We run surface trials for owners of lunar instruments and build our own test vehicles. For our indoor regolith pit we need a four-wheeled lunar rover prototype that carries a soil sensor.

1. Three a year. It is a mid-priced machine: pay for function, but not for tooling.
2. At most 20 kg with sensor and battery. It must stand in a transit case of 650 x 650 mm and 500 mm high inside.
3. It carries our soil sensor: 1.5 kg, 100 x 110 x 88 mm, 12 V, 4 W, with four M4 threads at 80 x 90 mm in its base and a head 50 mm across and 20 mm long below. The sensor looks straight down and reads through up to 3 mm of aluminium.
4. It drives at 0.1 m/s, turns on the spot, climbs 20 degrees of loose regolith and stands there with its power on or off. A wheel that has dug in needs 9 N m.
5. All four wheels stay on the ground with one 200 mm above the other three. On flat ground, 100 mm stays free under the hull.
6. Any one wheel may have to bear the whole weight.
7. Two hours of driving on level sand per charge, from a 25.2 V lithium pack that suits our chargers. The pack is changed with one hand tool.
8. Parked level, with a low sun square to either side, its panels give 10 W. It also finds its heading from that sun.
9. The dust is fine and abrasive, at 10 to 35 °C. No cable may hang outside.
10. It is driven by radio and sees the ground ahead. It also carries our camera module (43 mm square, four M2.5 screws on a 33 mm square), with room for a second.
11. A button and a radio command stop it. No single stuck power contact may keep it driving. A light in front shows that it is live.
12. A socket on top takes our 7.9 mm tracking pole.

We turn, mill, weld, fold sheet and print plastics; suppliers cast, mould, cut gears, anodise, paint and make circuit boards.

**Design reasoning**

**What the pit asks of four wheels**

At 20 kg the rover weighs 196 N. On 20 degrees the slope takes 67 N, and sand with a rolling resistance of 0.15 takes 28 N more. On wheels of 90 mm radius that is 95 x 0.09 / 4 = 2.1 N m each. At 0.1 m/s a wheel turns at 11 rpm.

The hardest case for the structure is the whole weight on one wheel. The wheel axes lie 193 mm from the suspension's pivots, so with a leg level the pivot sees 196 x 0.193 = 38 N m. I size for 40.

**Keeping the fourth wheel down**

A rigid chassis lifts a wheel at the first rock. Springs soft enough for 200 mm of unevenness would let the hull pitch whenever it brakes or climbs. I choose two passive rockers, one per side, with a differential that holds the hull at their mean angle.

The wheelbase is 363 mm. A wheel 200 mm up tilts its rocker by asin(200/363) = 33 degrees; the hull takes half, which leaves 17 on each pivot. The cranks meet acetal stops at 20.

A bevel differential would put gears and a shaft across the middle of the hull and fill the pivots. A bar on a vertical post, with two rods, leaves the pivot shafts hollow for the motor leads. Each crank is 40 mm long, so 40 N m puts 1 kN in a rod and 2 kN on the post. The M5 rod ends bear 4.2 kN. The bar turns on two 15 x 28 x 7 bearings centred on the rods, and the stainless post hangs from an aluminium bridge.

**Turning without steering**

Steered wheels would need four more motors and pivots, and the mass has no room for them. The rover skids round instead. With a friction of 0.7, the wheels resist with 0.7 x 196 x 0.181 = 25 N m, which is 2.4 N m at each wheel over the 474 mm track. Rolling resistance brings this to about 3 N m.

The gearmotor is a 24 V brushless type, 32 mm across, with 326 to 1, 2.5 N m rated and 10 N m peak. Climbing stays inside its rating as long as the four wheels share the pull evenly. Turning on the spot goes over it, which is still open.

**A drive inside the wheel**

The gearmotor is 74 mm long and the wheel 90 mm wide, so all but 10 mm of it fits inside. Two thin bearings, 40 x 52 x 7, run on the fixed housing round the gearhead, which therefore carries torque only. The middle of the tread lies within 1 mm of the inboard bearing's middle.

The wheel is 7075-T6, cut from a billet: a 1.5 mm rim, twelve grousers and zigzag spokes. A mould or die can't pay at twelve wheels a year. The tread is milled while the rim is thick, and the rim is thinned afterwards. Six M3 screws clamp the wheel's web with about 10 kN; 0.15 x 10 kN x 14 mm = 21 N m, against the motor's 10. The driving dog is alloy steel, because it has a narrow keyway.

**Legs, pivots and the way for the leads**

The legs are 6061 tube, 20 x 3, since 6061 can be welded. At the weld near the pivot, 196 N x 144 mm over a section modulus of 597 mm³ gives 47 MPa of bending; with the twist from the wheel's offset it is 50, of about 105 that welded 6061 bears. The elbow's joint face and bore are cut after welding, so that distortion doesn't tilt the wheel.

Each pivot shaft runs in two 25 x 37 x 7 bearings, 41 mm apart. Rod and wheel together put about 1.75 kN on the inboard one, of some 2.6 kN static for that size. The shaft's 13 mm bore passes a motor plug of 9 x 5 beside the lead already there. A clip on the front frame ends each lead's twist, so no slip ring is needed.

**A hull that sheet can make**

Two 7.94 mm cross frames hold the pivot blocks and carry the load across the hull. Round them go folded 5052 sheets of 1.9 mm, which need no tools of their own. The deck has slopes and seats for antennas and sun sensors, so it is milled from plate. The nose has a visor, two bays and a groove for the light guide. Folded metal would need many welded pieces there, so it is printed in PA12.

The sensor stands ahead of the pivots and the battery behind them: 1.5 kg at 131 mm against 1.45 kg at 108 mm, which roughly balances. The sensor looks through the 1.9 mm belly. Drive, control and power boards stand on a tray above the differential; the computer, radio and chargers hang under the lid, which leads their heat to a white radiator.

**Low sun, and dust everywhere**

A low sun hardly reaches a flat roof, so the panels cover the flanks. Each has 36 cells of 0.55 V and 0.8 A. On level ground the wheels, 180 mm high, shade the lowest row of eight. A bypass diode across each row leaves 28 x 0.55 x 0.8 = 12.3 W, less about 0.4 W in the diode. Three sun sensors give the heading.

Covers are lapped, and the hull's butt seams get a bead of sealant from inside. Felt and a PTFE lip guard every rocker pivot and wheel.

**Stopping**

Two relays in series feed the drives. The stop button and the controller can each drop both, and either relay alone cuts the power. A brake in each wheel would add mass and length, so there is none yet.

**Building and opening it**

Drives, legs and pivots are built on the bench. Frames, deck, nose and walls close round the belly and are sealed while the hull is empty. Legs and wheels follow, with the leads drawn in through the shafts. Sensor and tray then go down through the deck, and the lid and the plates round it come last. The lid has 22 M2.5 and four M4 screws and rises 160 mm on the slack of its leads. The battery comes out below: four door screws and two strap screws, all for a 2 mm key.

**Check against the brief**

- Volume: met; no piece needs a mould or die. Cost: not costed; to be priced before release.
- Mass: 19.9 kg estimated, without motor brakes (wheels 2.7, rockers 3.2, differential 0.2, hull and contents 13.8). To be weighed; only 0.1 kg is in hand, too little to count on. So the hatch is pocketed from behind: that saves 31 g, and the door's gasket, the second bay's plate and the stop button's head add less than 30. Whatever the brakes add must come off the hull too.
- Case: met, at 543 x 564 x 431 mm over wheels and antennas.
- Soil sensor: fit, supply and 1.9 mm of aluminium met. Straight to the tray, the light board's 3 mm lead would cross its view, so it runs outside the right leg of the sensor's shelf.
- Speed: not shown. 66 degrees a second gives 0.104 m/s without slip, and 4% of slip in sand would miss; the motor needs more speed in hand. Turning on the spot: about 3 N m a wheel, over the 2.5 rated: open until the motor's maker allows that for a whole turn, or a stronger gearmotor goes in; to be tested. Dug-in wheel: not shown yet; the motor peaks at 10 N m, and the felt's drag takes about 0.2 of it, which leaves 9.8 for the 9 asked. A 9 N m peak would just miss, and that drag is only estimated; with the lip's it must be measured, and stay under 1 N m.
- Slope: 2.1 N m a wheel and 0.2 of seal drag are inside the 2.5 rated on average, but the rear wheels carry more on a slope and may go over it; their share is to be worked out, torque and grip to be tested. Power on, the drives hold at 67 x 0.09 / 4 = 1.5 N m each if all four share it; two alone need 3.0, over the rating, so the brakes must hold then too. Power off, only shorted windings and gear friction hold, and it may creep: missed. Each motor needs a power-off brake that holds at least 67 x 0.09 / 2 = 3.0 N m at the wheel, since the two lower wheels may have to hold alone; room for it and its two wires is to be worked out.
- Uneven ground: met, to about 230 mm. Under the hull: met, 114 mm below the door's screws. The elbows beside the wheels hang lower.
- Weight on one wheel: met by calculation in legs, pivots and rods. The wheel's thin rim, at an estimated 200 MPa, is to be tested. Above about 14 N m a rocker hub can shift a third of a degree either way on its shaft, so its dogs must fit closer before release.
- Driving time: 202 Wh at about 50 W is four hours; to be tested. Battery change: met, with one key. Chargers: ours must end at 29.4 V, for seven cells in series; to be confirmed, as 25.2 V is also the full charge of six.
- Sun: just under 12 W at the cells' rated light; to be tested. Heading: to be tested.
- Dust and heat: to be tested. The battery door laps its opening by only 2 to 3 mm in places, so a foam gasket covers its whole face. Cables: met, none outside.
- Radio driving: to be tested. Sight: the depth camera looks through smoked acrylic, to be tested. Our module's 43 mm plate and its screws on 33 mm fit; its body must pass a 29 mm hole, which is to be confirmed. The second bay has the same hole for a module's body and the same threaded inserts; until it is used, a 1.2 mm plate closes it against dust.
- Stop: met in the circuit, to be tested; on a slope the rover may still creep until the brakes are in. A plain 16 mm panel button is small for a hurried hand, so this one has a mushroom head 30 mm across. Front light: fitted; to be tested. Switched by the control board, it could stay dark on a live rover after a fault there, so it takes its 5 V straight from the power board.
- Pole socket: met, with an 8 mm bore, 33.5 mm deep.

The model that follows doesn't have the motor brakes yet. It must get them before we release it for building.

design.py (build123d, millimetres) builds the pieces and their assembly, and ends with product, the parts list, where each made piece names the folder of its shop programs. Its other words: bodies: what moves as one, the first standing still; joins: how the copies of a body hold; joints: a tree, each at 0 in the pose drawn; holds_by: the pair that keeps a setting, or hand, or load; lifted: off the floor for this move; stops: copies that meet at the end of a range; loops: pins that close a linkage; rolls: how it runs on the floor; cables: drawn only; order: each copy with the way it comes from, and how far; show: about six seconds of the product at work; along: threaded on before the wire is fixed; yearly: how many are made in a year; spec: the ratings, loads, sizes and flows of such a product; turn: leaves its place by turning; drives: what moves each axis. Part 1 of 4:

FILE: design.py
"""A four-wheeled, skid-steered lunar rover prototype on two rockers and a differential bar."""

from functools import cache
from math import acos, asin, atan2, cos, degrees, hypot, radians, sin, tan

from build123d import *

# x runs to the rover's left, y to its rear, z up; the origin lies on the floor under the rocker pivots.


def sind(angle):
    return sin(radians(angle))


def cosd(angle):
    return cos(radians(angle))


def tand(angle):
    return tan(radians(angle))


# ---------------------------------------------------------------- standards
PITCH = {2: 0.4, 2.5: 0.45, 3: 0.5, 4: 0.7, 5: 0.8, 6: 1}  # ISO 261
CLEAR = {2: 2.4, 2.5: 2.9, 3: 3.4, 4: 4.5, 5: 5.5, 6: 6.6}  # ISO 273
CAP_HEAD = {2: (3.8, 2, 1.5), 2.5: (4.5, 2.5, 2), 3: (5.5, 3, 2.5), 4: (7, 4, 3)}  # ISO 4762: across, high, key
BUTTON_HEAD = {2.5: (4.7, 1.4, 1.5), 3: (5.7, 1.65, 2), 4: (7.6, 2.2, 2.5), 6: (10.5, 3.3, 4)}  # ISO 7380
SUNK_HEAD = (6.72, 1.86, 2)  # ISO 10642 M3
CLINCH_HOLE = 4.2  # for M2.5 and M3 self-clinching nuts and standoffs
SHEET, BEND_R = 1.9, 2  # folded 5052
THIN, PLATE = 1.21, 3.04  # flat sheet
LEAD = 0.4  # lead-in chamfer of seats and spigots
SLIP = 0.04  # play of a spigot in its bore
SNUG, TIGHT = 0.01, 0.02  # k5: a shaft over its bearing's bore; N7: a seat under its bearing's outside
EASY, RELIEF = 0.01, 0.3  # H7 and g6: the play of a bearing's ring that slides; the depth of a relief between two seats
PRINT_PLAY = 0.3  # on each side of a printed piece

# ---------------------------------------------------------------- axes
WHEEL_R = 90
LEG, LEG_SLOPE = 193, 20  # from the pivot to a wheel's axis
LEG_X = 177
PIVOT_Z = WHEEL_R + LEG * sind(LEG_SLOPE)
SWING = 20  # of a rocker, each way

# ---------------------------------------------------------------- hull
NOSE_Y = 236.5  # the cheeks and the rear wall
BELLY_Z, SKIRT_Z, SHELF_Z, KNEE_Z, EAVE_Z = 120, 140, 159, 184, 357
CHIN_SLOPE, BEVEL_SLOPE, LEAN = 30, 35, 5
WALL_X = 158  # outside of a side wall at its lower edge
STRIP, STRIP_SCREW = 14.5, 8.5  # a side wall's flanges, and their screws, from its outside
STRIP_ZS = (207.5, 253, 298.5, 344)
STRIP_CHIN_Z, STRIP_BEVEL_Z, STRIP_TOP_YS = 171, 371, (112, 150, 190)
ARCH_W, ARCH_Z, ARCH_CORNER = 54, 197, 10
NOTCH_W, NOTCH_Z = 78, 364
BELLY_X, BILGE_SLOPE, BELLY_LIP = 93, 56, 19
BILGE_X = BELLY_X + (SHELF_Z - BELLY_Z) / tand(BILGE_SLOPE)
FLOOR_Z = BELLY_Z + SHEET
BELLY_LIP_YS, BELLY_LIP_Z = (70, 135, 200), 171
REAR_LIP, REAR_LIP_XS, REAR_LIP_Y = 18, (-55, 0, 55), 189
FRAME_T, FRAME_GAP_X, FRAME_POST_X, FRAME_BEAM_Z, TRAY_Z = 7.94, 67, 108, 146, 228
FRAME_WEB, FRAME_POCKET = 2.5, ((73, 140), (99, 140), (116, 166), (148, 166), (147, 181), (73, 181))  # it stays inside the belly
FRAME_Y = ARCH_W / 2 + FRAME_T / 2
FRAME_WALL_ZS, FRAME_BELLY_XS, FRAME_DECK_X, FRAME_TRAY_X = (215, 280, 345), (25, 75), 115, 93.5
KEEL_L, KEEL_SCREWS = 40.5, (12, 27)  # up the slope under a pivot; the screws keep clear of its bearings
PANEL_LEAD_Z = 335
JOINT, BEAD_W, BEAD_T = 0.5, 5, 4  # a butt seam of the hull, and the bead of sealant behind it
CLIP_CABLE, CLIP_W, CLIP_T, CLIP_SCREW, CLIP_END = 3, 10, 1.2, 9.5, 14.5  # nylon P-clip
CLIP_XS = (28, 21)  # the leads of a front and of a rear motor, on the front frame's beam

# ---------------------------------------------------------------- deck
DECK_X, LID_Z, LEDGE_Z, TOWER_Z, CEILING_Z = 133, 378, 380, 383, 373
TOWER_X, CHANNEL_X, TOWER_Y, TOWER_CORNER_X, LID_Y = 122, 58, 127, 82, 164.5
BROW_SLOPE, LIP_Z = 11, 361.5
BROW_SCREW_X, BROW_SCREW_YS, REAR_BROW_SCREW_YS = 52, (171, 205), (171, 223)
LID_SCREWS = ((118, 18), (118, 76), (110, 121), (77, 121), (54, 158), (0, 158))
KNOB_X, KNOB_Y = 101.5, 108.5
RADIATOR_OUTLINE = ((50, 151), (71, 115), (106, 115), (113, 104))
RADIATOR_CUT, RADIATOR_SCREW = (100, 28), (53, 19)
HOLD_X, HOLD_Y, HOLD_SIZE, HOLD_SCREW, HOLD_BORE = 95, 197, (52, 35), (19.5, 12), 20
MID_SIZE, MID_SCREW, MID_BORE = (76, 24), (30, 7), 17
MAST_X, MAST_Y, ANTENNA_D, ANTENNA_H = 96.5, 150, 28, 48
FITTING_SIDE, FITTING_SCREW, FITTING_COLLAR = 38, 14.5, 18
SUN_X, SUN_Z, SUN_SIDE_X, SUN_SIDE_Z = 95, 368.5, 130, 373
SUN_EYE, SUN_SCREW, SUN_WALL = 11, 10.5, 2.5
SUN_WINDOW = (SUN_EYE + 0.4, SUN_EYE + 0.4, 1.8)
SUN_SEAT, SUN_DEEP, SUN_CORNER = (31, 14.4), 20, 2.4
NOTCH_SCREW = (28, 3)
HOLD_SEAT, DECK_BOSS = (18, 5), (106, 42)
DECK_OPENING = ((54, 150), (66, 100), (DECK_BOSS[0], 100))  # the tray and the payload pass through it
LID_LIFT, LIFT_THREAD, LIFT_HOLE = 160, 6, 8.7  # the lid comes up on a screw in the blind nut under the middle plate

# ---------------------------------------------------------------- nose
FACE_Y, FACE_X, FLANK_X = 244.5, 56.5, 60.5
VISOR_Z, VISOR_TOP_Z, VISOR_SLOPE, VISOR_X, WING_X = 313, 354, 20, 57.5, 69
LIP_Y = FACE_Y + (VISOR_TOP_Z - VISOR_Z) * tand(VISOR_SLOPE)
JAW_X, LIP_SEAM = 55, 0.6
NOSE_WALL, NOSE_ROOM_X, LINER, NOSE_ASKEW = 5, 53, 6, 45
NOSE_FOOT_XS, NOSE_FOOT_Y = (-48, 0, 48), 178
LIP_SCREW_XS, LIP_SCREW_Y = (-48.5, 0, 48.5), 243
WINDOW, WINDOW_UP, WINDOW_T, WINDOW_SUNK, BEZEL = (101, 30), 22.5, 2, 1, 2
BAY_X, BAY_W, BAY_R, BAY_LOW_Z, BAY_TOP_Z, BAY_BACK_Y, BAY_BACK_Z = 96, 50, 8, 259, 346, 214, 289
BAY_SCREW, BAY_SCREW_ZS, BAY_BLEND = 14, (254, 352), 3
MODULE_SIDE, MODULE_SCREW, MODULE_UP, MODULE_D = 43, 16.5, 26, 31
HATCH_SCREWS = ((48.5, 307.5), (11.5, 307.5), (48.5, 281), (48.5, 254.5), (37, 234.5), (37, 211.5), (37, 189), (0, 189))
HATCH_OUTLINE = ((0, 189), (35, 189), (35, 234), (47.5, 252), (47.5, 307), (11.5, 307), (11.5, 281), (0, 281))
HATCH_SCALLOP, HATCH_FLANGE = 5.2, 3
HATCH_UPPER, HATCH_LOWER = (30.5, 281.5), (18.5, 212)
LIGHT_OUTLINE = ((0, 124), (53.3, 124), (53.3, 251), (43.7, 233), (43.7, 142), (32, 133), (0, 133))
LIGHT_T, CHIN_SCREW_XS, CHIN_SCREW_DOWN, CHIN_SCREW_SUNK = 2.5, (-32, 0, 32), 48.5, 2
LAMP, LAMP_X, LAMP_ZS, LAMP_LEAD_Z = (5, 1.6), 48.5, (128, 225), 165  # a lamp strip lies in a groove behind each arm of the light guide
LAMP_DEEP, LAMP_RIB = LIGHT_T + PRINT_PLAY + LAMP[1], 2
CAMERA, CAMERA_SCREW, CAMERA_THREAD, CAMERA_DEEP, CAMERA_DOWN = (90, 25, 25), 22.5, 4, 5.5, 3
CAMERA_PORT_X, USB_SOCKET, USB_PLUG = 40, (8.34, 2.56, 6.2), (12.35, 6.5, 22)  # USB Type-C, and the largest grip of its plug
BRACKET_FOOT_X, BRACKET_X = 37, 29  # the camera's plug passes the upright by 4.8

# ---------------------------------------------------------------- solar panels
PANEL_T, PANEL_GAP = 1, 2.1
CELL, CELL_CORNER, CELL_GAP, CELL_START = (37, 63), 3, 0.6, 2.5
CELL_ROW_Z, CELL_ROW_GAP = 273, 1.5  # the joint between the two long rows
CELL_LOW_START, CELL_TOP_START = 46, 70
CELL_CONTACT, CELL_CONTACT_AT = (5, 20), 12  # on a cell's back: plus toward its own x, minus opposite
PANEL_SCREWS = ((222, 367), (230, CELL_ROW_Z), (210, 154.5), (48, 372), (37, 156), (0, CELL_ROW_Z))

# ---------------------------------------------------------------- wheel and drive; stations run outward from the elbow's joint face
ELBOW_H, BARREL_D, ELBOW_NOSE, ELBOW_W = 24, 30, 28, 25
SEAM_X = LEG_X + ELBOW_H / 2
LUG_AT, LUG_R, LUG_ANGLES, ELBOW_LUG_T, HOUSING_LUG_T = 18.5, 3.2, (60, 145, 215, 300), 4, 8
ELBOW_BORE, SOCKET_DEEP = 26, 8
RIM_FROM, RIM_W, RIM_EDGE_R, RIM_CROWN_R, RIM_T = 3, 90, 78, 81.5, 1.5  # 220 N on the rim's inboard edge is 200 MPa, of the 500 that 7075-T6 bears
RIM_MIDDLE, RIM_TO = RIM_FROM + RIM_W / 2, RIM_FROM + RIM_W
GROUSERS, GROUSER_T, GROUSER_CORNER, GROUSER_ROOT = 12, 2, 6, 5
SPOKE_PAIRS, SPOKE_W, SPOKE_FROM, SPOKE_TO, RIB_R, CUP_D = 8, 2, 66, 75, 76, 75
SPOKE_CORNER = 2.5  # of the windows between the spokes
LOBE_R, LOBE_ROOT_R, LOBE_CORNER, LOBE_PLAY, CAP_T, CAP_SCREW_R = 34, 22, 3, 0.3, 2.66, 14
WHEEL_BEARING = (40, 52, 7)
TRACK_D, TRACK_FROM, BEARING_FROM, GEAR_FACE = 43, 35, 44, 67
SHOULDER_D, RAMP = 42, 20  # the felt and the lip come on from outboard, up a ramp from the bearing's shoulder
RAMP_FROM = BEARING_FROM - (TRACK_D - SHOULDER_D) / 2 / tand(RAMP)
GEAR_D, GEAR_L, STAGE_D, STAGE_L, MOTOR_D, MOTOR_L = 32, 30, 26, 14, 22, 30
MOTOR_TAIL = GEAR_FACE - GEAR_L - STAGE_L - MOTOR_L
MOTOR_LEAD, MOTOR_LEAD_AT = 3, -5  # it leaves the tail, on the side away from the leg
GEAR_PILOT, GEAR_SCREW_R, GEAR_SHAFT, GEAR_KEY = 16, 13, 10, 3
CARRIER_D, CARRIER_FROM, CARRIER_TO = 22, GEAR_FACE - 14, GEAR_FACE - 11  # the last stage's planet carrier, one piece with the output shaft
MOTOR_PLATE_D, MOTOR_PLATE_T, MOTOR_PLATE_SCREW_R = 44, 3.5, 18
DOG_D, DOG_PILOT, DOG_FROM, DOG_FACE, HUB_END = 36, 18, 71.1, 74.5, 76.5
DOG_KEYWAY = GEAR_SHAFT / 2 + 1.4
WEB_END, WEB_EYE = HUB_END + 2, 20  # the six screws clamp a wheel's web flat between cap and hub with 10 kN, which holds 21 N m
HUB_D, HUB_FROM, HUB_SEAT, HUB_SHOULDER = 68, 40.5, WHEEL_BEARING[1] - TIGHT, 49
HUB_WAIST, HUB_WAIST_FROM, HUB_WAIST_TO = 58, 51.5, SPOKE_FROM - 0.5
SEAL_D, SEAL_T, SEAL_GRIP, FELT_GRIP = 49, 2, 0.3, 0.3  # a felt only wipes, with a drag of 0.2 N m
FELT_FROM = 37.7  # the lip behind it runs 0.9 short of the ramp
RETAINER_D, RETAINER_FROM, RETAINER_SCREW_R = 76, 36.5, 30

# ---------------------------------------------------------------- rocker; stations run outward from the rover's middle plane
TUBE_D = 20
TUBE_WALL, TUBE_PILOT = 3, 3
TUBE_FROM, TUBE_SPIGOT, FLANGE_BORE = 30, (13.7, 4), 11.5  # the tube butts on the flange's neck; 50 MPa in that weld at 40 N m
PAD_AT, PAD_L, PAD_W, PAD_SCREW, FLANGE_T, FLANGE_BLEND = 19, 32, 26, (12, 9), 5, 1.5
ROCKER_D, ROCKER_FROM, ROCKER_RIM_D, ROCKER_RIM_FROM, ROCKER_END = 33, 146, 38, 198, 203
ROCKER_LUG_AT, ROCKER_LUG_R, ROCKER_LUG_ANGLES = 21, 3.3, (90, 210, 330)
ROCKER_NECK, ROCKER_BLEND = ROCKER_D - 0.4, 2.5
ROCKER_BORE, SHAFT_END, ROCKER_WEB = 27, 154, 5
PIVOT_BEARING, PIVOT_INNER, PIVOT_OUTER = (25, 37, 7), 84, 132
SHAFT_BORE, SHAFT_COLLAR, SHAFT_FROM, SHAFT_THREAD, SHAFT_SCREW_R = 13, 28.5, 45, 20, 9.5
SHAFT_DOG, SHAFT_DOG_D, SHAFT_DOG_END = 9, 22.6, SHAFT_END + ROCKER_WEB - 0.2  # two dogs take the rocker's torque: 2.7 kN and 105 MPa on each at 40 N m
DOG_SLOT, DOG_PLAY = (24.1, SHAFT_DOG, 1.6), 0.12  # the spigot centres the hub, not the dogs
RELIEF_FROM, RELIEF_TO = PIVOT_INNER + PIVOT_BEARING[2] + 2, PIVOT_OUTER - PIVOT_BEARING[2] - 2  # the seats also centre the spacers' ends
BLOCK_FROM, BLOCK_TO, BLOCK_TOP, BLOCK_SEAT = 81, 133.5, 206, PIVOT_BEARING[1] + EASY
BLOCK_SCREWS, BLOCK_DOWELS = ((92, 131), (92, 188), (122, 188)), ((107, 188), (120, 141))
COVER_D, COVER_T, COVER_SCREW_R, PIVOT_SEAL_D = 50, 4, 22, 34.4
COVER_NIP = 0.03  # a cover's spigot is faced to suit, and clamps both outer rings

# ---------------------------------------------------------------- differential
# 40 N m on a rocker is 1 kN in each rod and 2 kN on the post.
CRANK_R, CRANK_FROM, CRANK_ARM_TO, CRANK_TO, CRANK_HEAD_R, CRANK_BOSS_D = 40, 52, 76, 80.5, 8, 36
CRANK_FLANK = CRANK_R * sind(SWING) + CRANK_HEAD_R  # from the axis to the flats that meet the stops
CRANK_BORE, CRANK_KEYWAY = PIVOT_BEARING[0] + SLIP, PIVOT_BEARING[0] / 2 + 3.3
KEY, KEY_AT, KEY_SUNK = (8, 7, 20), 67.5, 4  # DIN 6885 A; 89 MPa on the crank's keyway
ROD_X, ROD_L, ROD_TUBE = 60, 110, 66
ROD_Z = PIVOT_Z + CRANK_R
ROD_END_BALL, ROD_END_W, ROD_END_H, ROD_END_THREAD = 11.11, 8, 33, 20  # ISO 12240-4, M5
FORK_W, FORK_GAP, FORK_DEEP = 16, ROD_END_W + 0.1, 11  # each rod end lies in a fork, on a pin in double shear
FORK_TILT = 6  # of a rod end between the cheeks of its fork; the swing asks for 1
PIN_D, PIN_THREAD, PIN_HEAD, PIN_SEAT, PIN_WASHER = 5, (4, 8), (9, 4), 5.02, 1.6  # a shoulder screw as long as the fork is wide
BAR_HUB_R, BAR_END_R, BAR_LIP, BAR_BEARING = 18.5, 8, 1, (15, 28, 7)  # two 6902 centred on the rods: 1 kN each, of 2.2 static
BAR_Z, BAR_SEAT = ROD_Z - FORK_W / 2, BAR_BEARING[1] - TIGHT
BRIDGE_T, BRIDGE_SCREW = 7.94, (100, 14)
POST_COLLAR, POST_THREAD, POST_PITCH, POST_RELIEF = 24, 12, 1.5, 2.5  # at 25 N m on the nut, the collar stays shut to twice that load
POST_NECK = BLOCK_TOP - BAR_Z + BRIDGE_T - 0.8
STOP_D, STOP_X = 12, 73
STOP_H = ARCH_W / 2 - CRANK_FLANK
READER_DOWN, READER_SCREW = 26.8, 9

# ---------------------------------------------------------------- what the hull carries
BATTERY, BATTERY_Y, BATTERY_PLAY, FOAM_T, FOAM_ROOM = (136, 136, 42), 108, 0.8, 6, 4
ROOF_Z = FLOOR_Z + BATTERY[2] + FOAM_ROOM + SHEET
CRADLE_FOOT_X, CRADLE_FOOT_Y, DOOR, DOOR_SCREW_Y, STRAP = 81, 24, (176, 144), 48, (171, 24)
GASKET_T = 2  # 3 mm foam, squeezed by a third; the heads of the cradle's and the strap's screws lie in its holes
PLUG_AT, PLUG_NOSE, PLUG_FLANGE, PLUG_SCREW = 56, (16, 8, 6), (34, 10, 5), 13  # off the pack's middle, so that it goes in one way round only
PAYLOAD, PAYLOAD_Y, PAYLOAD_Z, PAYLOAD_SCREW = (100, 110, 88), -131, 198, (40, 45)
SHELF_FOOT_X, SHELF_FOOT_YS = 75.5, (-152, -97)
TRAY_X, TRAY_FRONT, TRAY_REAR, TRAY_NOTCH = 102, -66, 170, (32, 30)
BOARD_T, BOARD_LIFT, BOARD_EDGE = 1.6, 8, 4
DRIVE_BOARD, DRIVE_BOARD_X, DRIVE_BOARD_NOTCH = (58, 60), 67.5, 7  # a key reaches the tray's screws through the notches
CONTROL_BOARD, CONTROL_BOARD_Y = (74, 80), 20
POWER_BOARD, POWER_BOARD_Y = (170, 100), 114
LIGHT_BOARD, LIGHT_BOARD_DOWN, LIGHT_BOARD_DEEP, LIGHT_SLOT_DOWN, LIGHT_SLOT = (88, 28), 52, 8, 10.5, (84, 4)
UNIT_Y, UNIT_EAR, UNIT_SINK = 63, 6, 7
COMPUTER, RADIO, CHARGER, CHARGER_X = (110, 64, 26), (64, 56, 16), (40, 56, 18), 74
SERVICE_Z, SERVICE_XS, SERVICE_D, SERVICE_L = 290, (-60, -20, 20, 60), 16, 26

# ---------------------------------------------------------------- keyed sockets, from the middle of their board or unit
DRIVE_SOCKETS = {"motor": (0, -22), "bus": (0, 23)}
LATCH_X, LATCH_SLOT = 3.75, (1.9, 1)  # the feet of the two latches of a motor's socket, a Harwin Gecko
CONTROL_SOCKETS = {"power": (16, 34), "computer": (0, -34), "left reader": (16, -34), "right reader": (-16, -34),
                   "left sun": (31, 8), "right sun": (-31, 8), "front sun": (31, -12)}
POWER_SOCKETS = {"battery": (40, 40), "main switch": (60, 40), "stop switch": (20, 40), "charge": (-20, 40), "left charger": (77, -12), "right charger": (-77, -12),
                 "left front": (54, -41), "left rear": (38, -41), "right rear": (-38, -41), "right front": (-54, -41),
                 "control": (-17, -41), "radio": (-68, -41), "soil sensor": (11, -41), "computer": (23, -41), "light": (1, -33)}
LIGHT_SOCKETS = {"power": (-16, 4), "left": (37, -7), "right": (-37, -7)}
COMPUTER_PORTS = ("bay module", "service", "soil sensor", "control", "radio", "power", "camera")
RADIO_PORTS, CHARGER_PORTS = ("rear antenna", "power", "computer", "front antenna"), ("out", "panel")
PORT, PORT_PITCH = (9, 7, 3), 14


# ---------------------------------------------------------------- faces and axes
def wall_x(z):
    return WALL_X - (z - SKIRT_Z) * tand(LEAN)


def inside_x(z):
    return wall_x(z) - SHEET / cosd(LEAN)


def wall_up(z):
    return (z - SKIRT_Z) / cosd(LEAN)


def hull_y(z):
    """How far the hull's outside lies ahead of the pivots, and behind them, at a height."""
    return NOSE_Y - max(KNEE_Z - z, 0) * tand(CHIN_SLOPE) - max(z - EAVE_Z, 0) * tand(BEVEL_SLOPE)


def chin_up(z):
    return (z - KNEE_Z) / cosd(CHIN_SLOPE)


def bevel_up(z):
    return (z - EAVE_Z) / cosd(BEVEL_SLOPE)


def brow_up(y):
    return (LIP_Y - y) / cosd(BROW_SLOPE)


def facing_front(x, y, z, look_down):
    """A face that looks ahead: its own x runs across the rover, its own y up the slope."""
    return Pos(x, -y, z) * Rot(90 + look_down, 0, 0)


ROOF_X = inside_x(BLOCK_TOP) - JOINT  # of a pivot block
FLIP = Rot(180, 0, 0)
BOTH = [Rot(0, 0, 0), Rot(0, 0, 180)]  # left and right, or front and rear
FRONT = facing_front(0, NOSE_Y, 0, 0)
FACE = facing_front(0, FACE_Y, 0, 0)
CHIN = facing_front(0, NOSE_Y, KNEE_Z, CHIN_SLOPE)
JAW = facing_front(0, FACE_Y, KNEE_Z, CHIN_SLOPE)
BEVEL = facing_front(0, NOSE_Y, EAVE_Z, -BEVEL_SLOPE)
BROW = facing_front(0, LIP_Y, LIP_Z, BROW_SLOPE - 90)
VISOR = facing_front(0, FACE_Y, VISOR_Z, VISOR_SLOPE) * Pos(0, WINDOW_UP)
MODULE = facing_front(-BAY_X, BAY_BACK_Y, BAY_BACK_Z, VISOR_SLOPE) * Pos(0, MODULE_UP)
BAYS = [MODULE, Pos(2 * BAY_X, 0) * MODULE]  # the second is free, under a blank plate
WALL = Pos(WALL_X, 0, SKIRT_Z) * Rot(0, -LEAN, 0) * Plane.YZ.location
NOTCH = Pos(SUN_SIDE_X, 0, SUN_SIDE_Z) * Rot(0, -45, 0) * Plane.YZ.location
UNDERSIDE = Pos(0, 0, BELLY_Z) * FLIP
KEEL = Pos(BELLY_X, 0, FLOOR_Z) * Rot(0, -degrees(atan2(SKIRT_Z - FLOOR_Z, inside_x(SKIRT_Z) - BELLY_X)), 0) * FLIP
FRAME = facing_front(0, ARCH_W / 2, 0, 0)
PIVOT = Pos(0, 0, PIVOT_Z) * Plane.YZ.location
LEG_ANGLES = (180 + LEG_SLOPE, -LEG_SLOPE)
PADS = [Rot(0, 0, angle) * Pos(PAD_AT, 0, LEG_X) * Rot(0, 90, 0) for angle in LEG_ANGLES]


def on(places, *within):
    """Each of the inner places on each of the outer ones."""
    return [place * inner for place in places for inner in within]


def lifted(places, z):
    return on(places, Pos(0, 0, z))


def ring(radius, angles, z=0):
    return [Pos(radius * cosd(angle), radius * sind(angle), z) for angle in angles]


def paired(points, z=0):
    """Each point and its twin across x = 0."""
    return [Pos(way * x, y, z) for x, y in points for way in ((1, -1) if x else (1,))]


def four(x, y, z=0):
    return paired([(x, -y), (x, y)], z)


def under(points):
    return [Pos(x, y, BELLY_Z) * FLIP for x, y in points]


def strip_screws(way):
    """On the hull's front, at the left (1) or the right (-1)."""
    across = lambda z: way * (wall_x(z) - STRIP_SCREW)
    return [*(FRONT * Pos(across(z), z) for z in STRIP_ZS), CHIN * Pos(across(STRIP_CHIN_Z), chin_up(STRIP_CHIN_Z))]


def board_holes(size):
    return four(size[0] / 2 - BOARD_EDGE, size[1] / 2 - BOARD_EDGE)


def unit_ports(size, names):
    return {name: Pos((k - (len(names) - 1) / 2) * PORT_PITCH, 0, size[2]) for k, name in enumerate(names)}


def unit_holes(size):
    return four(size[0] / 2 + 4, size[1] / 2 - 6)


# Hole patterns, each on the face that the screw enters.
STRIP_HOLES = on(BOTH, *strip_screws(1), *strip_screws(-1))
EAVE_HOLES = on(BOTH, *on([BEVEL], *paired([(wall_x(STRIP_BEVEL_Z) - STRIP_SCREW, bevel_up(STRIP_BEVEL_Z))])),
                *paired([(wall_x(LEDGE_Z) - STRIP_SCREW, -y) for y in STRIP_TOP_YS], LEDGE_Z))
PANEL_HOLES = paired([(y, wall_up(z)) for y, z in PANEL_SCREWS])
BELLY_LIP_HOLES = on([WALL], *paired([(y, wall_up(BELLY_LIP_Z)) for y in BELLY_LIP_YS]))
FRAME_WALL_HOLES = on([WALL], *paired([(FRAME_Y, wall_up(z)) for z in FRAME_WALL_ZS]))
FRAME_BELLY_HOLES = under([(way * x, y) for y in (-FRAME_Y, FRAME_Y) for x in FRAME_BELLY_XS for way in (1, -1)])
KEEL_HOLES = [Pos(x, y) for y in (0, -FRAME_Y, FRAME_Y) for x in KEEL_SCREWS]
FRAME_DECK_HOLES = four(FRAME_DECK_X, FRAME_Y, LID_Z)
NOSE_FOOT_HOLES = under([(x, -NOSE_FOOT_Y) for x in NOSE_FOOT_XS])
REAR_LIP_HOLES = under([(x, REAR_LIP_Y) for x in REAR_LIP_XS])
SHELF_FOOT_HOLES = under([(way * SHELF_FOOT_X, y) for y in SHELF_FOOT_YS for way in (1, -1)])
CRADLE_FOOT_HOLES = under([(way * CRADLE_FOOT_X, BATTERY_Y + end * CRADLE_FOOT_Y) for end in (1, -1) for way in (1, -1)])
DOOR_HOLES = under([(way * CRADLE_FOOT_X, BATTERY_Y + end * DOOR_SCREW_Y) for end in (1, -1) for way in (1, -1)])
STRAP_HOLES = under([(way * CRADLE_FOOT_X, BATTERY_Y) for way in (1, -1)])
PLUG_PLACE = Pos(0, BATTERY_Y + PLUG_AT, ROOF_Z)
PLUG_HOLES = paired([(PLUG_SCREW, 0)])
LID_HOLES = on(BOTH, *paired(LID_SCREWS))
RADIATOR_HOLES = on(BOTH, *paired([RADIATOR_SCREW, (0, RADIATOR_SCREW[1])]))
HOLD_PLACES = four(HOLD_X, HOLD_Y, TOWER_Z)
ANTENNA_PLACES = on(BOTH, Pos(MAST_X, -MAST_Y, TOWER_Z))
FITTING_PLACE = Pos(MAST_X, MAST_Y, TOWER_Z)
SUN_PLACES = [BEVEL * Pos(SUN_X, bevel_up(SUN_Z)), *on(BOTH, NOTCH)]
NOTCH_HOLES = on(on(BOTH, NOTCH), *paired([NOTCH_SCREW]))
BROW_HOLES = paired([(BROW_SCREW_X, brow_up(y)) for y in BROW_SCREW_YS] + [(0, brow_up(BROW_SCREW_YS[0]))])
LIP_HOLES = [Pos(x, brow_up(LIP_SCREW_Y)) for x in LIP_SCREW_XS]
REAR_BROW_HOLES = paired([(x, brow_up(y)) for y in REAR_BROW_SCREW_YS for x in (BROW_SCREW_X, 0)])
BAY_HOLES = on([FRONT], *paired([(BAY_X + way * BAY_SCREW, z) for z in BAY_SCREW_ZS for way in (1, -1)]))
HATCH_FACE_HOLES = paired([HATCH_UPPER, HATCH_LOWER, (0, HATCH_LOWER[1])])
CHIN_HOLES = [JAW * Pos(x, -CHIN_SCREW_DOWN) for x in CHIN_SCREW_XS]
LAMP_HOLES = on([JAW], *paired([(LAMP_X, chin_up(LAMP_LEAD_Z))]))
CAMERA_PLACE = VISOR * Pos(0, -CAMERA_DOWN, -CAMERA_DEEP)
CAMERA_HOLES = on([CAMERA_PLACE], *paired([(CAMERA_SCREW, 0)], -CAMERA[2]))
CAMERA_PORT = Pos(CAMERA_PORT_X, 0, -CAMERA[2]) * FLIP
SERVICE_HOLES = [FRONT * Pos(x, SERVICE_Z) for x in SERVICE_XS]
UNIT_PLACES = {"Computer": [Pos(0, -UNIT_Y, LID_Z) * FLIP], "Radio": [Pos(0, UNIT_Y, LID_Z) * FLIP],
               "Solar charger": [Pos(way * CHARGER_X, UNIT_Y, LID_Z) * turn * FLIP for way, turn in zip((1, -1), BOTH)]}
UNIT_HOLES = [hole * FLIP for name, size in (("Computer", COMPUTER), ("Radio", RADIO), ("Solar charger", CHARGER)) for hole in on(UNIT_PLACES[name], *unit_holes(size))]
BOARD_Z = TRAY_Z + BOARD_LIFT
DRIVE_BOARD_PLACES = [Pos(way * DRIVE_BOARD_X, end * FRAME_Y, BOARD_Z) * Rot(0, 0, 90 + 90 * end) for way in (1, -1) for end in (-way, way)]
CONTROL_BOARD_PLACE, POWER_BOARD_PLACE = Pos(0, CONTROL_BOARD_Y, BOARD_Z), Pos(0, POWER_BOARD_Y, BOARD_Z)
POWER_BOARD_HOLES = board_holes(POWER_BOARD) + [Pos(0, end * (POWER_BOARD[1] / 2 - BOARD_EDGE)) for end in (1, -1)]
BOARD_HOLES = on(DRIVE_BOARD_PLACES, *board_holes(DRIVE_BOARD)) + on([CONTROL_BOARD_PLACE], *board_holes(CONTROL_BOARD)) + on([POWER_BOARD_PLACE], *POWER_BOARD_HOLES)
CLIP_PLACES = [Pos(way * x, -FRAME_Y, FRAME_BEAM_Z) * Rot(0, 0, 90 - 90 * way * turn) for way in (1, -1) for x, turn in list(zip(CLIP_XS, (1, -1)))[::way]]
CLIP_HOLES = on(CLIP_PLACES, Pos(CLIP_SCREW, 0))
SHAFT_SCREW_ANGLES = [middle + step for middle in (90, 270) for step in (-38, 0, 38)]
SIX, CROSS, EIGHT = range(0, 360, 60), range(45, 360, 90), [22.5 + 45 * k for k in range(8)]


# ---------------------------------------------------------------- features
UP, DOWN = (Align.CENTER, Align.CENTER, Align.MIN), (Align.CENTER, Align.CENTER, Align.MAX)


def outline(*points, radius=0):
    with BuildSketch() as sketch:
        Polygon(*points, align=None)
        if radius:
            fillet(sketch.vertices(), radius)
    return sketch.sketch


def whole(half):
    """The points of a half outline at x >= 0, continued round the other half."""
    points = [(x, y) for x, y in half if x]
    return points + [(-x, y) for x, y in reversed(points)]


def quartered(corner):
    """The points of a quarter outline, from the y axis toward the x axis, continued all round."""
    return whole([*corner, *((x, -y) for x, y in reversed(corner))])


def slab(length, width, radius):
    with BuildSketch() as sketch:
        RectangleRounded(length, width, radius)
    return sketch.sketch


def slot(length, width):
    with BuildSketch() as sketch:
        SlotOverall(length, width)
    return sketch.sketch


def raise_on(place, sketch, height, mode=Mode.ADD):
    """Extrudes a sketch from a place along its z; a negative height goes into the face."""
    extrude(place * sketch, amount=abs(height), dir=Plane(place).z_dir * (1 if height > 0 else -1), mode=mode)


def sink(place, sketch, depth):
    raise_on(place, sketch, -depth, Mode.SUBTRACT)


def across(points, half_width, at=0, mode=Mode.ADD):
    """Extrudes an outline of (y, z) points to both sides of x = at."""
    extrude(Plane.YZ.offset(at) * outline(*points), amount=half_width, both=True, mode=mode)


def turned(*points, mode=Mode.ADD):
    """Revolves an outline of (diameter, z) points about z."""
    revolve(Plane.XZ * outline(*((d / 2, z) for d, z in points)), Axis.Z, mode=mode)


def hole(places, d, depth):
    with Locations(*places):
        Cylinder(d / 2, depth, align=DOWN, mode=Mode.SUBTRACT)


def tapped(places, size, depth):
    """A blind thread, with its core hole three pitches deeper."""
    hole(places, size, depth)
    hole(places, size - PITCH[size], depth + 3 * PITCH[size])


def lead_in(places, d):
    with Locations(*places):
        Cone(d / 2, d / 2 + LEAD, LEAD, align=DOWN, mode=Mode.SUBTRACT)


def circle_at(builder, d, z):
    return [edge for edge in builder.edges().filter_by(GeomType.CIRCLE) if abs(2 * edge.radius - d) < 0.01 and abs(edge.arc_center.Z - z) < 0.01]


def setback(angle):
    """From the line where two faces of a sheet would meet to the start of their bend."""
    return (BEND_R + SHEET if angle > 0 else BEND_R) * tand(abs(angle) / 2)


def leg(place, *points):
    raise_on(place, outline(*points), -SHEET)


def strap(place, x0, x1, y0, y1):
    leg(place, (x0, y0), (x1, y0), (x1, y1), (x0, y1))


def fold(place, at, away, angle, x0, x1):
    """Adds a bend to a sheet that lies behind place, and gives the place of the next leg. A positive angle folds toward the metal's side."""
    edge = place * Pos(at) * Rot(0, 0, away - 90)
    start = edge * Pos(0, -setback(angle))
    centre = Plane(start * Pos(0, 0, -BEND_R - SHEET if angle > 0 else BEND_R))
    section = start * Plane.XZ.location * outline((x0, 0), (x1, 0), (x1, -SHEET), (x0, -SHEET))
    revolve(section, Axis(centre.origin, centre.x_dir * (-1 if angle > 0 else 1)), abs(angle))
    return edge * Rot(-angle, 0, 0)


def lugged(radius, lug_at, lug_r, angles, blend):
    """A disc with round-ended screw lugs, blended into it."""
    one = lug(lug_at, lug_r, radius, blend)
    with BuildSketch() as sketch:
        Circle(radius)
        for angle in angles:
            with Locations(Rot(0, 0, angle)):
                add(one)
    return sketch.sketch


def lug(lug_at, lug_r, radius, blend):
    """One lug along x, from the middle of its disc outward."""
    foot = ((radius + blend) ** 2 - (lug_r + blend) ** 2) ** 0.5
    if foot < lug_at:
        centre, touch = Vector(foot, lug_r + blend), Vector(foot, lug_r)
    else:
        x = ((radius + blend) ** 2 - (lug_r + blend) ** 2 + lug_at ** 2) / (2 * lug_at)
        centre = Vector(x, ((radius + blend) ** 2 - x ** 2) ** 0.5)
        touch = Vector(lug_at, 0) + (centre - Vector(lug_at, 0)).normalized() * lug_r
    root, shoulder = centre.normalized() * radius, Vector(lug_at, lug_r) if foot < lug_at else touch
    with BuildSketch() as sketch:
        with BuildLine():
            Line((0, 0), root)
            RadiusArc(root, touch, -blend)
            if foot < lug_at:
                Line(touch, shoulder)
            RadiusArc(shoulder, (lug_at + lug_r, 0), lug_r)
            mirror(about=Plane.XZ)
        make_face()
    return sketch.sketch


def faceted(rings):
    """A solid of flat facets through rings of as many points each."""
    facets = [rings[0], rings[-1]]
    for low, high in zip(rings, rings[1:]):
        for k in range(len(low)):
            a, b, c, d = low[k - 1], low[k], high[k], high[k - 1]
            facets += [(a, b, c), (a, c, d)] if a[0] + b[0] > 0 else [(a, b, d), (b, c, d)]
    return Solid(Shell([Face(Wire.make_polygon(facet)) for facet in facets])).fix().clean()


def make_sleeve(bore, outside, length, start=0):
    with BuildPart() as sleeve:
        turned((bore, start), (outside, start), (outside, start + length), (bore, start + length))
    return sleeve.part


# ---------------------------------------------------------------- hull
def flank_corners():
    """The rear half of a side wall's outside, as (y, z), from its lower edge up."""
    y = NOSE_Y + SHEET
    knee, eave, top = KNEE_Z - SHEET * tand(CHIN_SLOPE / 2), EAVE_Z + SHEET * tand(BEVEL_SLOPE / 2), LEDGE_Z + SHEET
    return [(y - (knee - SKIRT_Z) * tand(CHIN_SLOPE), SKIRT_Z), (y, knee), (y, eave), (y - (top - eave) * tand(BEVEL_SLOPE), top)]


def flank_outline(notch_corner=0):
    """Shared by the side wall and the solar panel: an arch for the rocker below, a notch for the sun sensor above."""
    arch, notch, top = ARCH_W / 2, NOTCH_W / 2, LEDGE_Z + SHEET
    shoulder = [(notch + notch_corner, top), (notch, top - notch_corner)] if notch_corner else [(notch, top)]
    half = [(arch - ARCH_CORNER, ARCH_Z), (arch, ARCH_Z - ARCH_CORNER), (arch, SKIRT_Z), *flank_corners(), *shoulder, (notch, NOTCH_Z)]
    return [(y, wall_up(z)) for y, z in whole(half)]


@cache
def make_side_wall():
    outer = [*flank_corners(), (NOTCH_W / 2, LEDGE_Z + SHEET)]
    inner = [(hull_y(z), z) for z in (SKIRT_Z + 1, KNEE_Z, EAVE_Z, LEDGE_Z)] + [(NOTCH_W / 2, LEDGE_Z)]
    reliefs = [(1.5, 1.4), (1.8, 1.6), (2, 2.3), (2.6, 0)]  # the corners are filled with sealant in place of weld
    with BuildPart() as wall:
        leg(WALL, *flank_outline())
        flanges = []
        for end in (1, -1):
            for k, relief in enumerate(reliefs):
                (y0, z0), (y1, z1) = outer[k:k + 2]
                angle = degrees(acos(sind(LEAN) * (y0 - y1) / hypot(y1 - y0, z1 - z0)))
                a, b = Vector(end * y1, wall_up(z1)), Vector(end * y0, wall_up(z0))
                ends = [(end * y, z) for y, z in inner[k:k + 2]][::-end]
                (a, b), (trim_a, trim_b) = (a, b)[::end], relief[::-end]
                heading, length = degrees(atan2((b - a).Y, (b - a).X)), (b - a).length
                sink(WALL * Pos(a) * Rot(0, 0, heading), outline((-5, 1), (length + 5, 1), (length + 5, -setback(angle)), (-5, -setback(angle))), SHEET)
                flanges.append((a, heading + 90, angle, trim_a, length - trim_b, ends))
        for at, away, angle, x0, x1, ends in flanges:
            flange = fold(WALL, at, away, angle, x0, x1)
            tips = []
            for (y, z), gap in zip(ends, (0.2, -0.2)):
                p, q = (Plane(flange).to_local_coords(Vector(x, y, z)) for x in (0, 1))
                tips.append((p.X + (STRIP - p.Y) * (q.X - p.X) / (q.Y - p.Y) + gap, STRIP))
            leg(flange, tips[0], (x0, setback(angle)), (x1, setback(angle)), tips[1])
        hole([place for place in lifted(STRIP_HOLES + EAVE_HOLES, SHEET) if place.position.X > 0], CLEAR[3], SHEET)
        hole(BELLY_LIP_HOLES + FRAME_WALL_HOLES, CLEAR[3], SHEET)
        hole(on([WALL], *PANEL_HOLES), CLINCH_HOLE, SHEET)
        hole([WALL * Pos(0, wall_up(PANEL_LEAD_Z))], 10, SHEET)
    return wall.part


@cache
def make_belly():
    reach = lambda z: hull_y(z) - (SHEET + JOINT) / cosd(CHIN_SLOPE)
    gap, edge = FRAME_Y + FRAME_T / 2 + 0.3, BELLY_X - setback(BILGE_SLOPE)
    slope, shelf = (SHELF_Z - BELLY_Z) / sind(BILGE_SLOPE), inside_x(SHELF_Z) - BILGE_X
    low, high, flat = setback(BILGE_SLOPE), slope - setback(-BILGE_SLOPE), setback(-BILGE_SLOPE)
    floor_end = reach(BELLY_Z) - 0.7  # clear of the rear wall's bend
    shelf_end = hull_y(SHELF_Z) - SHEET * cosd(CHIN_SLOPE) - JOINT
    with BuildPart() as belly:
        leg(UNDERSIDE, *quartered([(edge, floor_end), (edge, gap), (edge - 2, gap)]))
        for away in (0, 180):
            for end in (1, -1):
                near, far, farthest = end * gap, end * floor_end, end * shelf_end
                foot, farther = (end * reach(BELLY_Z + up * sind(BILGE_SLOPE)) for up in (low + 3, high))
                bilge = fold(UNDERSIDE, (BELLY_X * cosd(away), 0), away, BILGE_SLOPE, near, far)
                leg(bilge, (near, low), (far, low), (foot, low + 3), (farther, high), (near, high))
                ledge = fold(bilge, (0, slope), 90, -BILGE_SLOPE, near, farther)
                leg(ledge, (near, flat), (farther, flat), (farthest, flat + 3), (farthest, shelf - setback(90 + LEAN)), (near, shelf - setback(90 + LEAN)))
                lip = fold(ledge, (0, shelf), 90, 90 + LEAN, near, farthest)
                strap(lip, near, farthest, setback(90 + LEAN), BELLY_LIP)
        hole(FRAME_BELLY_HOLES, CLEAR[4], SHEET)
        hole(NOSE_FOOT_HOLES + SHELF_FOOT_HOLES + CRADLE_FOOT_HOLES + DOOR_HOLES, CLEAR[3], SHEET)
        sink(Pos(0, BATTERY_Y, FLOOR_Z), slab(BATTERY[0] + 2 * BATTERY_PLAY, BATTERY[1] + 2 * BATTERY_PLAY, 4), SHEET)  # the battery's way out
        sink(Pos(0, BATTERY_Y, FLOOR_Z), slab(STRAP[0] + 1, STRAP[1] + 1, 3.5), SHEET)
        hole(REAR_LIP_HOLES + lifted(on(BOTH, *BELLY_LIP_HOLES), -SHEET), CLINCH_HOLE, SHEET)
    return belly.part


def end_x(z):
    """Where a cheek or the rear wall ends, under the side wall's flange."""
    return wall_x(z) - 3.8


def chin_edge():
    """The edge of a cheek or the rear wall that follows the belly, from the shelf up to the knee."""
    return [(BILGE_X, chin_up(SHELF_Z)), (end_x(SHELF_Z), chin_up(SHELF_Z)), (end_x(KNEE_Z), -setback(CHIN_SLOPE))]


@cache
def make_left_cheek():
    inner, low, top = FLANK_X + 0.4, KNEE_Z + setback(CHIN_SLOPE), EAVE_Z - 0.3
    with BuildPart() as cheek:
        leg(CHIN, (BELLY_X + 0.6, chin_up(BELLY_Z)), (BELLY_X + 1.6, chin_up(BELLY_Z) + 0.9), *chin_edge(), (inner + 0.6, -setback(CHIN_SLOPE)))
        fold(CHIN, (0, 0), 90, CHIN_SLOPE, inner + 0.6, end_x(KNEE_Z))
        leg(FRONT, (inner + 0.6, low), (end_x(KNEE_Z), low), (end_x(top), top), (WING_X + 0.4, top), (WING_X + 0.4, VISOR_TOP_Z), (inner, VISOR_Z))
        sink(FRONT * Pos(BAY_X, (BAY_LOW_Z + BAY_TOP_Z) / 2), slab(BAY_W, BAY_TOP_Z - BAY_LOW_Z, BAY_R), SHEET)
        hole([place for place in BAY_HOLES if place.position.X > 0], CLEAR[3], SHEET)
        hole(strip_screws(1), CLINCH_HOLE, SHEET)
    return cheek.part


def make_right_cheek():
    with BuildPart() as cheek:
        add(make_left_cheek())
        mirror(about=Plane.YZ, mode=Mode.REPLACE)
    return cheek.part


@cache
def make_rear_wall():
    low, top, tuck = KNEE_Z + setback(CHIN_SLOPE), EAVE_Z - 0.3, 90 - CHIN_SLOPE
    bottom = chin_up(BELLY_Z - SHEET)
    with BuildPart() as wall:
        leg(CHIN, *whole([(BELLY_X, bottom + setback(tuck)), *chin_edge()]))
        fold(CHIN, (0, 0), 90, CHIN_SLOPE, -end_x(KNEE_Z), end_x(KNEE_Z))
        leg(FRONT, *whole([(end_x(KNEE_Z), low), (end_x(top), top)]))
        lip = fold(CHIN, (0, bottom), 270, tuck, -BELLY_X, BELLY_X)
        strap(lip, -BELLY_X, BELLY_X, setback(tuck), REAR_LIP)
        hole(lifted(on([BOTH[1]], *REAR_LIP_HOLES), SHEET), CLEAR[3], SHEET)
        hole(strip_screws(1) + strip_screws(-1), CLINCH_HOLE, SHEET)
        hole(SERVICE_HOLES, SERVICE_D + 0.2, SHEET)
    return wall.part

def keel_z(x):
    """The underside of a cross frame and a pivot block, from the belly's edge to the side wall's."""
    return FLOOR_Z + (x - BELLY_X) * (SKIRT_Z - FLOOR_Z) / (inside_x(SKIRT_Z) - BELLY_X)


def make_cross_frame():
    half = [(BELLY_X, FLOOR_Z), (inside_x(SKIRT_Z), SKIRT_Z), (inside_x(EAVE_Z), EAVE_Z), (FRAME_POST_X, EAVE_Z), (FRAME_POST_X, TRAY_Z),
            (FRAME_GAP_X, TRAY_Z), (FRAME_GAP_X, FRAME_BEAM_Z)]
    here = lambda places: [FRAME.inverse() * place for place in places if place.position.Y < 0]
    with BuildPart() as frame:
        with BuildSketch() as plate:
            Polygon(*whole(half), align=None)
            fillet([v for v in plate.vertices() if (round(abs(v.X)), round(v.Y)) == (FRAME_GAP_X, FRAME_BEAM_Z)], 12)
            fillet([v for v in plate.vertices() if (round(abs(v.X)), round(v.Y)) == (FRAME_POST_X, TRAY_Z)], 3.5)
        extrude(amount=FRAME_T)
        for way in (1, -1):
            for low, high in zip(FRAME_WALL_ZS, FRAME_WALL_ZS[1:]):
                z0, z1 = max(low, TRAY_Z) + 7, high - 7
                corners = [(FRAME_POST_X + 5, z0), (inside_x(z0) - 5, z0), (inside_x(z1) - 5, z1), (FRAME_POST_X + 5, z1)]
                sink(Pos(0, 0, FRAME_T), outline(*((way * x, z) for x, z in corners), radius=5), FRAME_T - FRAME_WEB)
            sink(Pos(0, 0, FRAME_T), outline(*((way * x, z) for x, z in FRAME_POCKET), radius=5), FRAME_T - FRAME_WEB)
        hole(paired(BLOCK_SCREWS, FRAME_T), CLEAR[4], FRAME_T)
        hole(paired(BLOCK_DOWELS, FRAME_T), 4.1, FRAME_T)
        hole(paired([(STOP_X, PIVOT_Z + CRANK_R * cosd(SWING))], FRAME_T), 3, FRAME_T)
        tapped(here(lifted(FRAME_BELLY_HOLES, -SHEET) + four(FRAME_DECK_X, FRAME_Y, EAVE_Z)), 4, 10)
        tapped(here(lifted(on(BOTH, *FRAME_WALL_HOLES), -SHEET) + four(FRAME_TRAY_X, FRAME_Y, TRAY_Z)), 3, 8)
        tapped(here(on(on(BOTH, KEEL), *KEEL_HOLES[2:])), 3, 5)
        tapped(here(CLIP_HOLES), 4, 7)
    return frame.part


def make_keel_plate():
    with BuildPart() as plate:
        raise_on(Pos(KEEL_L / 2, 0), slab(KEEL_L, ARCH_W + 2 * FRAME_T, 2), SHEET)
        hole(lifted(KEEL_HOLES, SHEET), CLEAR[3], SHEET)
    return plate.part


def lid_outline(inset):
    with BuildSketch() as sketch:
        Polygon(*quartered([(CHANNEL_X, LID_Y), (TOWER_CORNER_X, TOWER_Y), (TOWER_X + 0.3, TOWER_Y)]), align=None)
        fillet(sketch.vertices(), 3.5)
        if inset:
            offset(amount=-inset)
    return sketch.sketch


def deck_hollow():
    rim, (boss_x, boss_y), (tunnel_x, tunnel_y), end = 124, DECK_BOSS, (64, 166), 220
    return outline(*quartered([(tunnel_x, tunnel_y), (tunnel_x, end), (rim, end), (rim, boss_y), (boss_x, boss_y)]), radius=8.5)


def sun_seat(place):
    """The recess behind a sun sensor's window: its plan at the ceiling, and the upper and the lower edge of its slope."""
    back = Plane(place * Pos(0, 0, -SUN_WALL))
    high, low = back.origin + back.y_dir * SUN_SEAT[1] / 2, back.origin - back.y_dir * SUN_SEAT[1] / 2
    return Plane(high, back.x_dir, (0, 0, 1)).location * Pos(0, SUN_DEEP / 2) * slab(SUN_SEAT[0], SUN_DEEP, SUN_CORNER), high, low


@cache
def make_deck():
    top, boss = Pos(0, 0, TOWER_Z), DECK_BOSS
    with BuildPart() as deck:
        across(whole([(NOSE_Y, EAVE_Z), (hull_y(TOWER_Z), TOWER_Z)]), DECK_X)
        raise_on(Pos(0, 0, EAVE_Z), slab(2 * inside_x(NOTCH_Z) - 0.6, NOTCH_W, 1), LEDGE_Z - EAVE_Z)
        sink(top, lid_outline(0), TOWER_Z - LID_Z)
        for half in BOTH:
            sink(half * top, outline((TOWER_X, -NOSE_Y), (WALL_X, -NOSE_Y), (WALL_X, NOSE_Y), (TOWER_X, NOSE_Y)), TOWER_Z - LEDGE_Z)
            raise_on(half * BROW, outline(*whole([(CHANNEL_X, 0), (CHANNEL_X, brow_up(LID_Y - 4))])), 30, Mode.SUBTRACT)
            raise_on(half * NOTCH, outline(*whole([(NOTCH_W / 2, -20), (NOTCH_W / 2, 20)])), 20, Mode.SUBTRACT)
        # the hollow underside and the openings under the lid and the brow plates
        raise_on(Pos(0, 0, EAVE_Z), deck_hollow(), CEILING_Z - EAVE_Z, Mode.SUBTRACT)
        sink(top, outline(*quartered(DECK_OPENING), radius=8.5), TOWER_Z - EAVE_Z)
        for half in BOTH:
            sink(half * top * Pos(0, HOLD_Y), slab(90, 39, 8.5), TOWER_Z - EAVE_Z)
        for place in SUN_PLACES:
            plan, high, low = sun_seat(place)
            extrude(plan, amount=SUN_SEAT[1], dir=low - high, mode=Mode.SUBTRACT)
            extrude([*plan.faces(), *(Pos(low - high) * plan).faces()], amount=high.Z - EAVE_Z, dir=(0, 0, -1), mode=Mode.SUBTRACT)
            sink(place, slab(*SUN_WINDOW), SUN_WALL)
            hole(on([place], *paired([(SUN_SCREW, 0)])), CLEAR[2], SUN_WALL)
        hole(HOLD_PLACES, *HOLD_SEAT)
        hole(ANTENNA_PLACES, 12.2, TOWER_Z - CEILING_Z)
        hole(on(HOLD_PLACES, *four(*HOLD_SCREW)) + on([FITTING_PLACE], *four(FITTING_SCREW, FITTING_SCREW)), 3, TOWER_Z - CEILING_Z)
        hole(four(KNOB_X, KNOB_Y, LID_Z), 4, LID_Z - CEILING_Z)
        on_boss = lambda place: abs(place.position.Y) < boss[1] and abs(place.position.X) > boss[0]
        hole([place for place in lifted(LID_HOLES, LID_Z) if not on_boss(place)], 2.5, LID_Z - CEILING_Z)
        tapped([place for place in lifted(LID_HOLES, LID_Z) if on_boss(place)], 2.5, 6)
        tapped(on([BROW], *BROW_HOLES) + on([BOTH[1] * BROW], *REAR_BROW_HOLES) + NOTCH_HOLES, 2.5, 6)
        tapped(EAVE_HOLES, 3, 7.5)
        hole(FRAME_DECK_HOLES, 8, 9)
        hole(FRAME_DECK_HOLES, CLEAR[4], LID_Z - EAVE_Z)
    return deck.part


def make_lid():
    with BuildPart() as lid:
        raise_on(Pos(), lid_outline(0.3), PLATE)
        hole(lifted(LID_HOLES, PLATE), CLEAR[2.5], PLATE)
        hole(lifted(RADIATOR_HOLES + four(*MID_SCREW), PLATE), CLINCH_HOLE, PLATE)
        hole([Pos(0, 0, PLATE)], LIFT_HOLE, PLATE)
        hole(four(KNOB_X, KNOB_Y, PLATE), CLEAR[4], PLATE)
        with Locations(*lifted(UNIT_HOLES, PLATE - LID_Z)):
            CounterSinkHole(CLEAR[3] / 2, UNIT_SINK / 2, PLATE, 90)
    return lid.part


def make_radiator():
    with BuildPart() as radiator:
        raise_on(Pos(), outline(*quartered(RADIATOR_OUTLINE), radius=2), THIN)
        sink(Pos(0, 0, THIN), slab(*RADIATOR_CUT, 4), THIN)
        hole(lifted(RADIATOR_HOLES, THIN), CLEAR[2.5], THIN)
        hole(four(KNOB_X, KNOB_Y, THIN), CLEAR[4], THIN)
    return radiator.part


def brow_plate(front, corner, holes):
    side = CHANNEL_X - 1
    with BuildPart() as plate:
        raise_on(Pos(), outline(*whole([(side - corner, brow_up(front)), (side, brow_up(front - 4 * corner)), (side, brow_up(LID_Y + 0.5))]), radius=2), THIN)
        hole(lifted(holes, THIN), CLEAR[2.5], THIN)
    return plate.part


def make_brow_plate():
    return brow_plate(250, 4, BROW_HOLES + LIP_HOLES)


def make_rear_brow_plate():
    return brow_plate(228.5, 1, REAR_BROW_HOLES)


def hold_down_plate(size, screw, bore):
    with BuildPart() as plate:
        raise_on(Pos(), slab(*size, 5), PLATE)
        hole([Pos(0, 0, PLATE)], bore, PLATE)
        hole(four(*screw, PLATE), CLEAR[3], PLATE)
    return plate.part


def make_corner_plate():
    return hold_down_plate(HOLD_SIZE, HOLD_SCREW, HOLD_BORE)


def make_middle_plate():
    return hold_down_plate(MID_SIZE, MID_SCREW, MID_BORE)


def make_rear_fitting():
    neck, collar, height, low = 20, 32, 33.5, FITTING_COLLAR
    with BuildPart() as fitting:
        raise_on(Pos(), slab(FITTING_SIDE, FITTING_SIDE, 4), PLATE)
        turned((0, PLATE), (neck + 4, PLATE), (neck + 4, low - 10), (neck, low - 6), (neck, low - 2), (collar, low), (collar, low + 4.5),
               (collar - 2, low + 5.5), (neck, low + 5.5), (neck, height - 1), (neck - 2, height), (0, height))
        hole([Pos(0, 0, height)], 8, height)
        hole(four(FITTING_SCREW, FITTING_SCREW, PLATE), CLEAR[3], PLATE)
    return fitting.part


def belly_band(inward):
    """The belly's section as (x, z), from its outside to a little way into the hull."""
    inner, corner = SHEET + inward, tand(BILGE_SLOPE / 2)
    return whole([(BELLY_X, BELLY_Z), (BILGE_X, SHELF_Z), (inside_x(SHELF_Z), SHELF_Z), (inside_x(SHELF_Z + inner), SHELF_Z + inner),
                  (BILGE_X - inner * corner, SHELF_Z + inner), (BELLY_X - inner * corner, BELLY_Z + inner)])


def make_hull_sealant():
    """One bead round the hull: along the belly's ends, up the side walls' bends, over their corners and notches, and under the deck's ends."""
    (knee, eave, top), corner = flank_corners()[1:], BEND_R + SHEET
    rim = outline(*((y, wall_up(z)) for y, z in whole([*flank_corners(), (NOTCH_W / 2, top[1]), (NOTCH_W / 2, NOTCH_Z)])))
    with BuildSketch() as band:
        offset(rim, -SHEET / 2, kind=Kind.INTERSECTION)
        offset(rim, -SHEET / 2 - BEAD_W, kind=Kind.INTERSECTION, mode=Mode.SUBTRACT)
        Rectangle(4 * NOSE_Y, 2 * wall_up(SHELF_Z + 1), mode=Mode.SUBTRACT)
    with BuildPart() as bead:
        for half in BOTH:
            raise_on(half * WALL * Pos(0, 0, -SHEET / 2), band.sketch, -BEAD_T - SHEET / 2)
            with Locations(*on([half * WALL], *paired([(y - corner * run, wall_up(z) + corner * rise) for (y, z), run, rise in (
                    (knee, 1, tand(CHIN_SLOPE / 2)), (eave, 1, -tand(BEVEL_SLOPE / 2)), (top, tand(45 - BEVEL_SLOPE / 2), -1))], -corner))):
                Sphere(corner - 0.3, rotation=(0, 45, 0))
            raise_on(half * CHIN * Pos(0, 0, -SHEET / 2), outline(*((x, chin_up(z) + 0.2) for x, z in belly_band(2))), -BEAD_T)
            raise_on(half * FRONT * Pos(0, EAVE_Z - 1, -SHEET / 2), outline(*whole([(inside_x(EAVE_Z) - 1, -2), (inside_x(EAVE_Z) - 1, 2)])), -BEAD_T)
        for place in on([CHIN], *paired([(BELLY_X - 3, chin_up(BELLY_Z + 8))], -SHEET / 2)):  # beside the nose's liner
            raise_on(place, slab(10, 15, 2), -BEAD_T)
        hole(lifted(STRIP_HOLES, -SHEET / 4), 7, 2 * BEAD_T)
        for piece in (make_belly(), *on(BOTH, make_side_wall()), make_left_cheek(), make_right_cheek(), BOTH[1] * make_rear_wall(), make_deck(),
                      Rot(0, 0, -NOSE_ASKEW) * make_nose()):
            add(piece, mode=Mode.SUBTRACT)
    return max(bead.solids(), key=lambda solid: solid.volume)


def make_frame_sealant():  # where the belly is cut away for a cross frame
    with BuildPart() as bead:
        raise_on(FRAME * Pos(0, 0, FRAME_T), outline(*belly_band(1.5)), BEAD_T)
        add(make_belly(), mode=Mode.SUBTRACT)
    return max(bead.solids(), key=lambda solid: solid.volume)


def make_arch_sealant():  # between a pivot block's roof and the side wall
    low, high = ARCH_Z + 1, BLOCK_TOP + BEAD_T / 2
    with BuildPart() as bead:
        raise_on(FRAME, outline((ROOF_X, low), (inside_x(low), low), (inside_x(high), high), (ROOF_X - BEAD_T / 2, BLOCK_TOP), (ROOF_X, BLOCK_TOP)), -ARCH_W)
    return bead.part


# ---------------------------------------------------------------- nose
def prow_profile(inset):
    """The middle of the nose from the side, as (y, z), that far behind its outside."""
    knee, visor = KNEE_Z + inset * tand(CHIN_SLOPE / 2), VISOR_Z + inset * tand(VISOR_SLOPE / 2)
    low = BELLY_Z - 1
    return [(inset - FACE_Y + (knee - low) * tand(CHIN_SLOPE), low), (inset - FACE_Y, knee), (inset - FACE_Y, visor),
            (inset - FACE_Y - (VISOR_TOP_Z - visor) * tand(VISOR_SLOPE), VISOR_TOP_Z)]
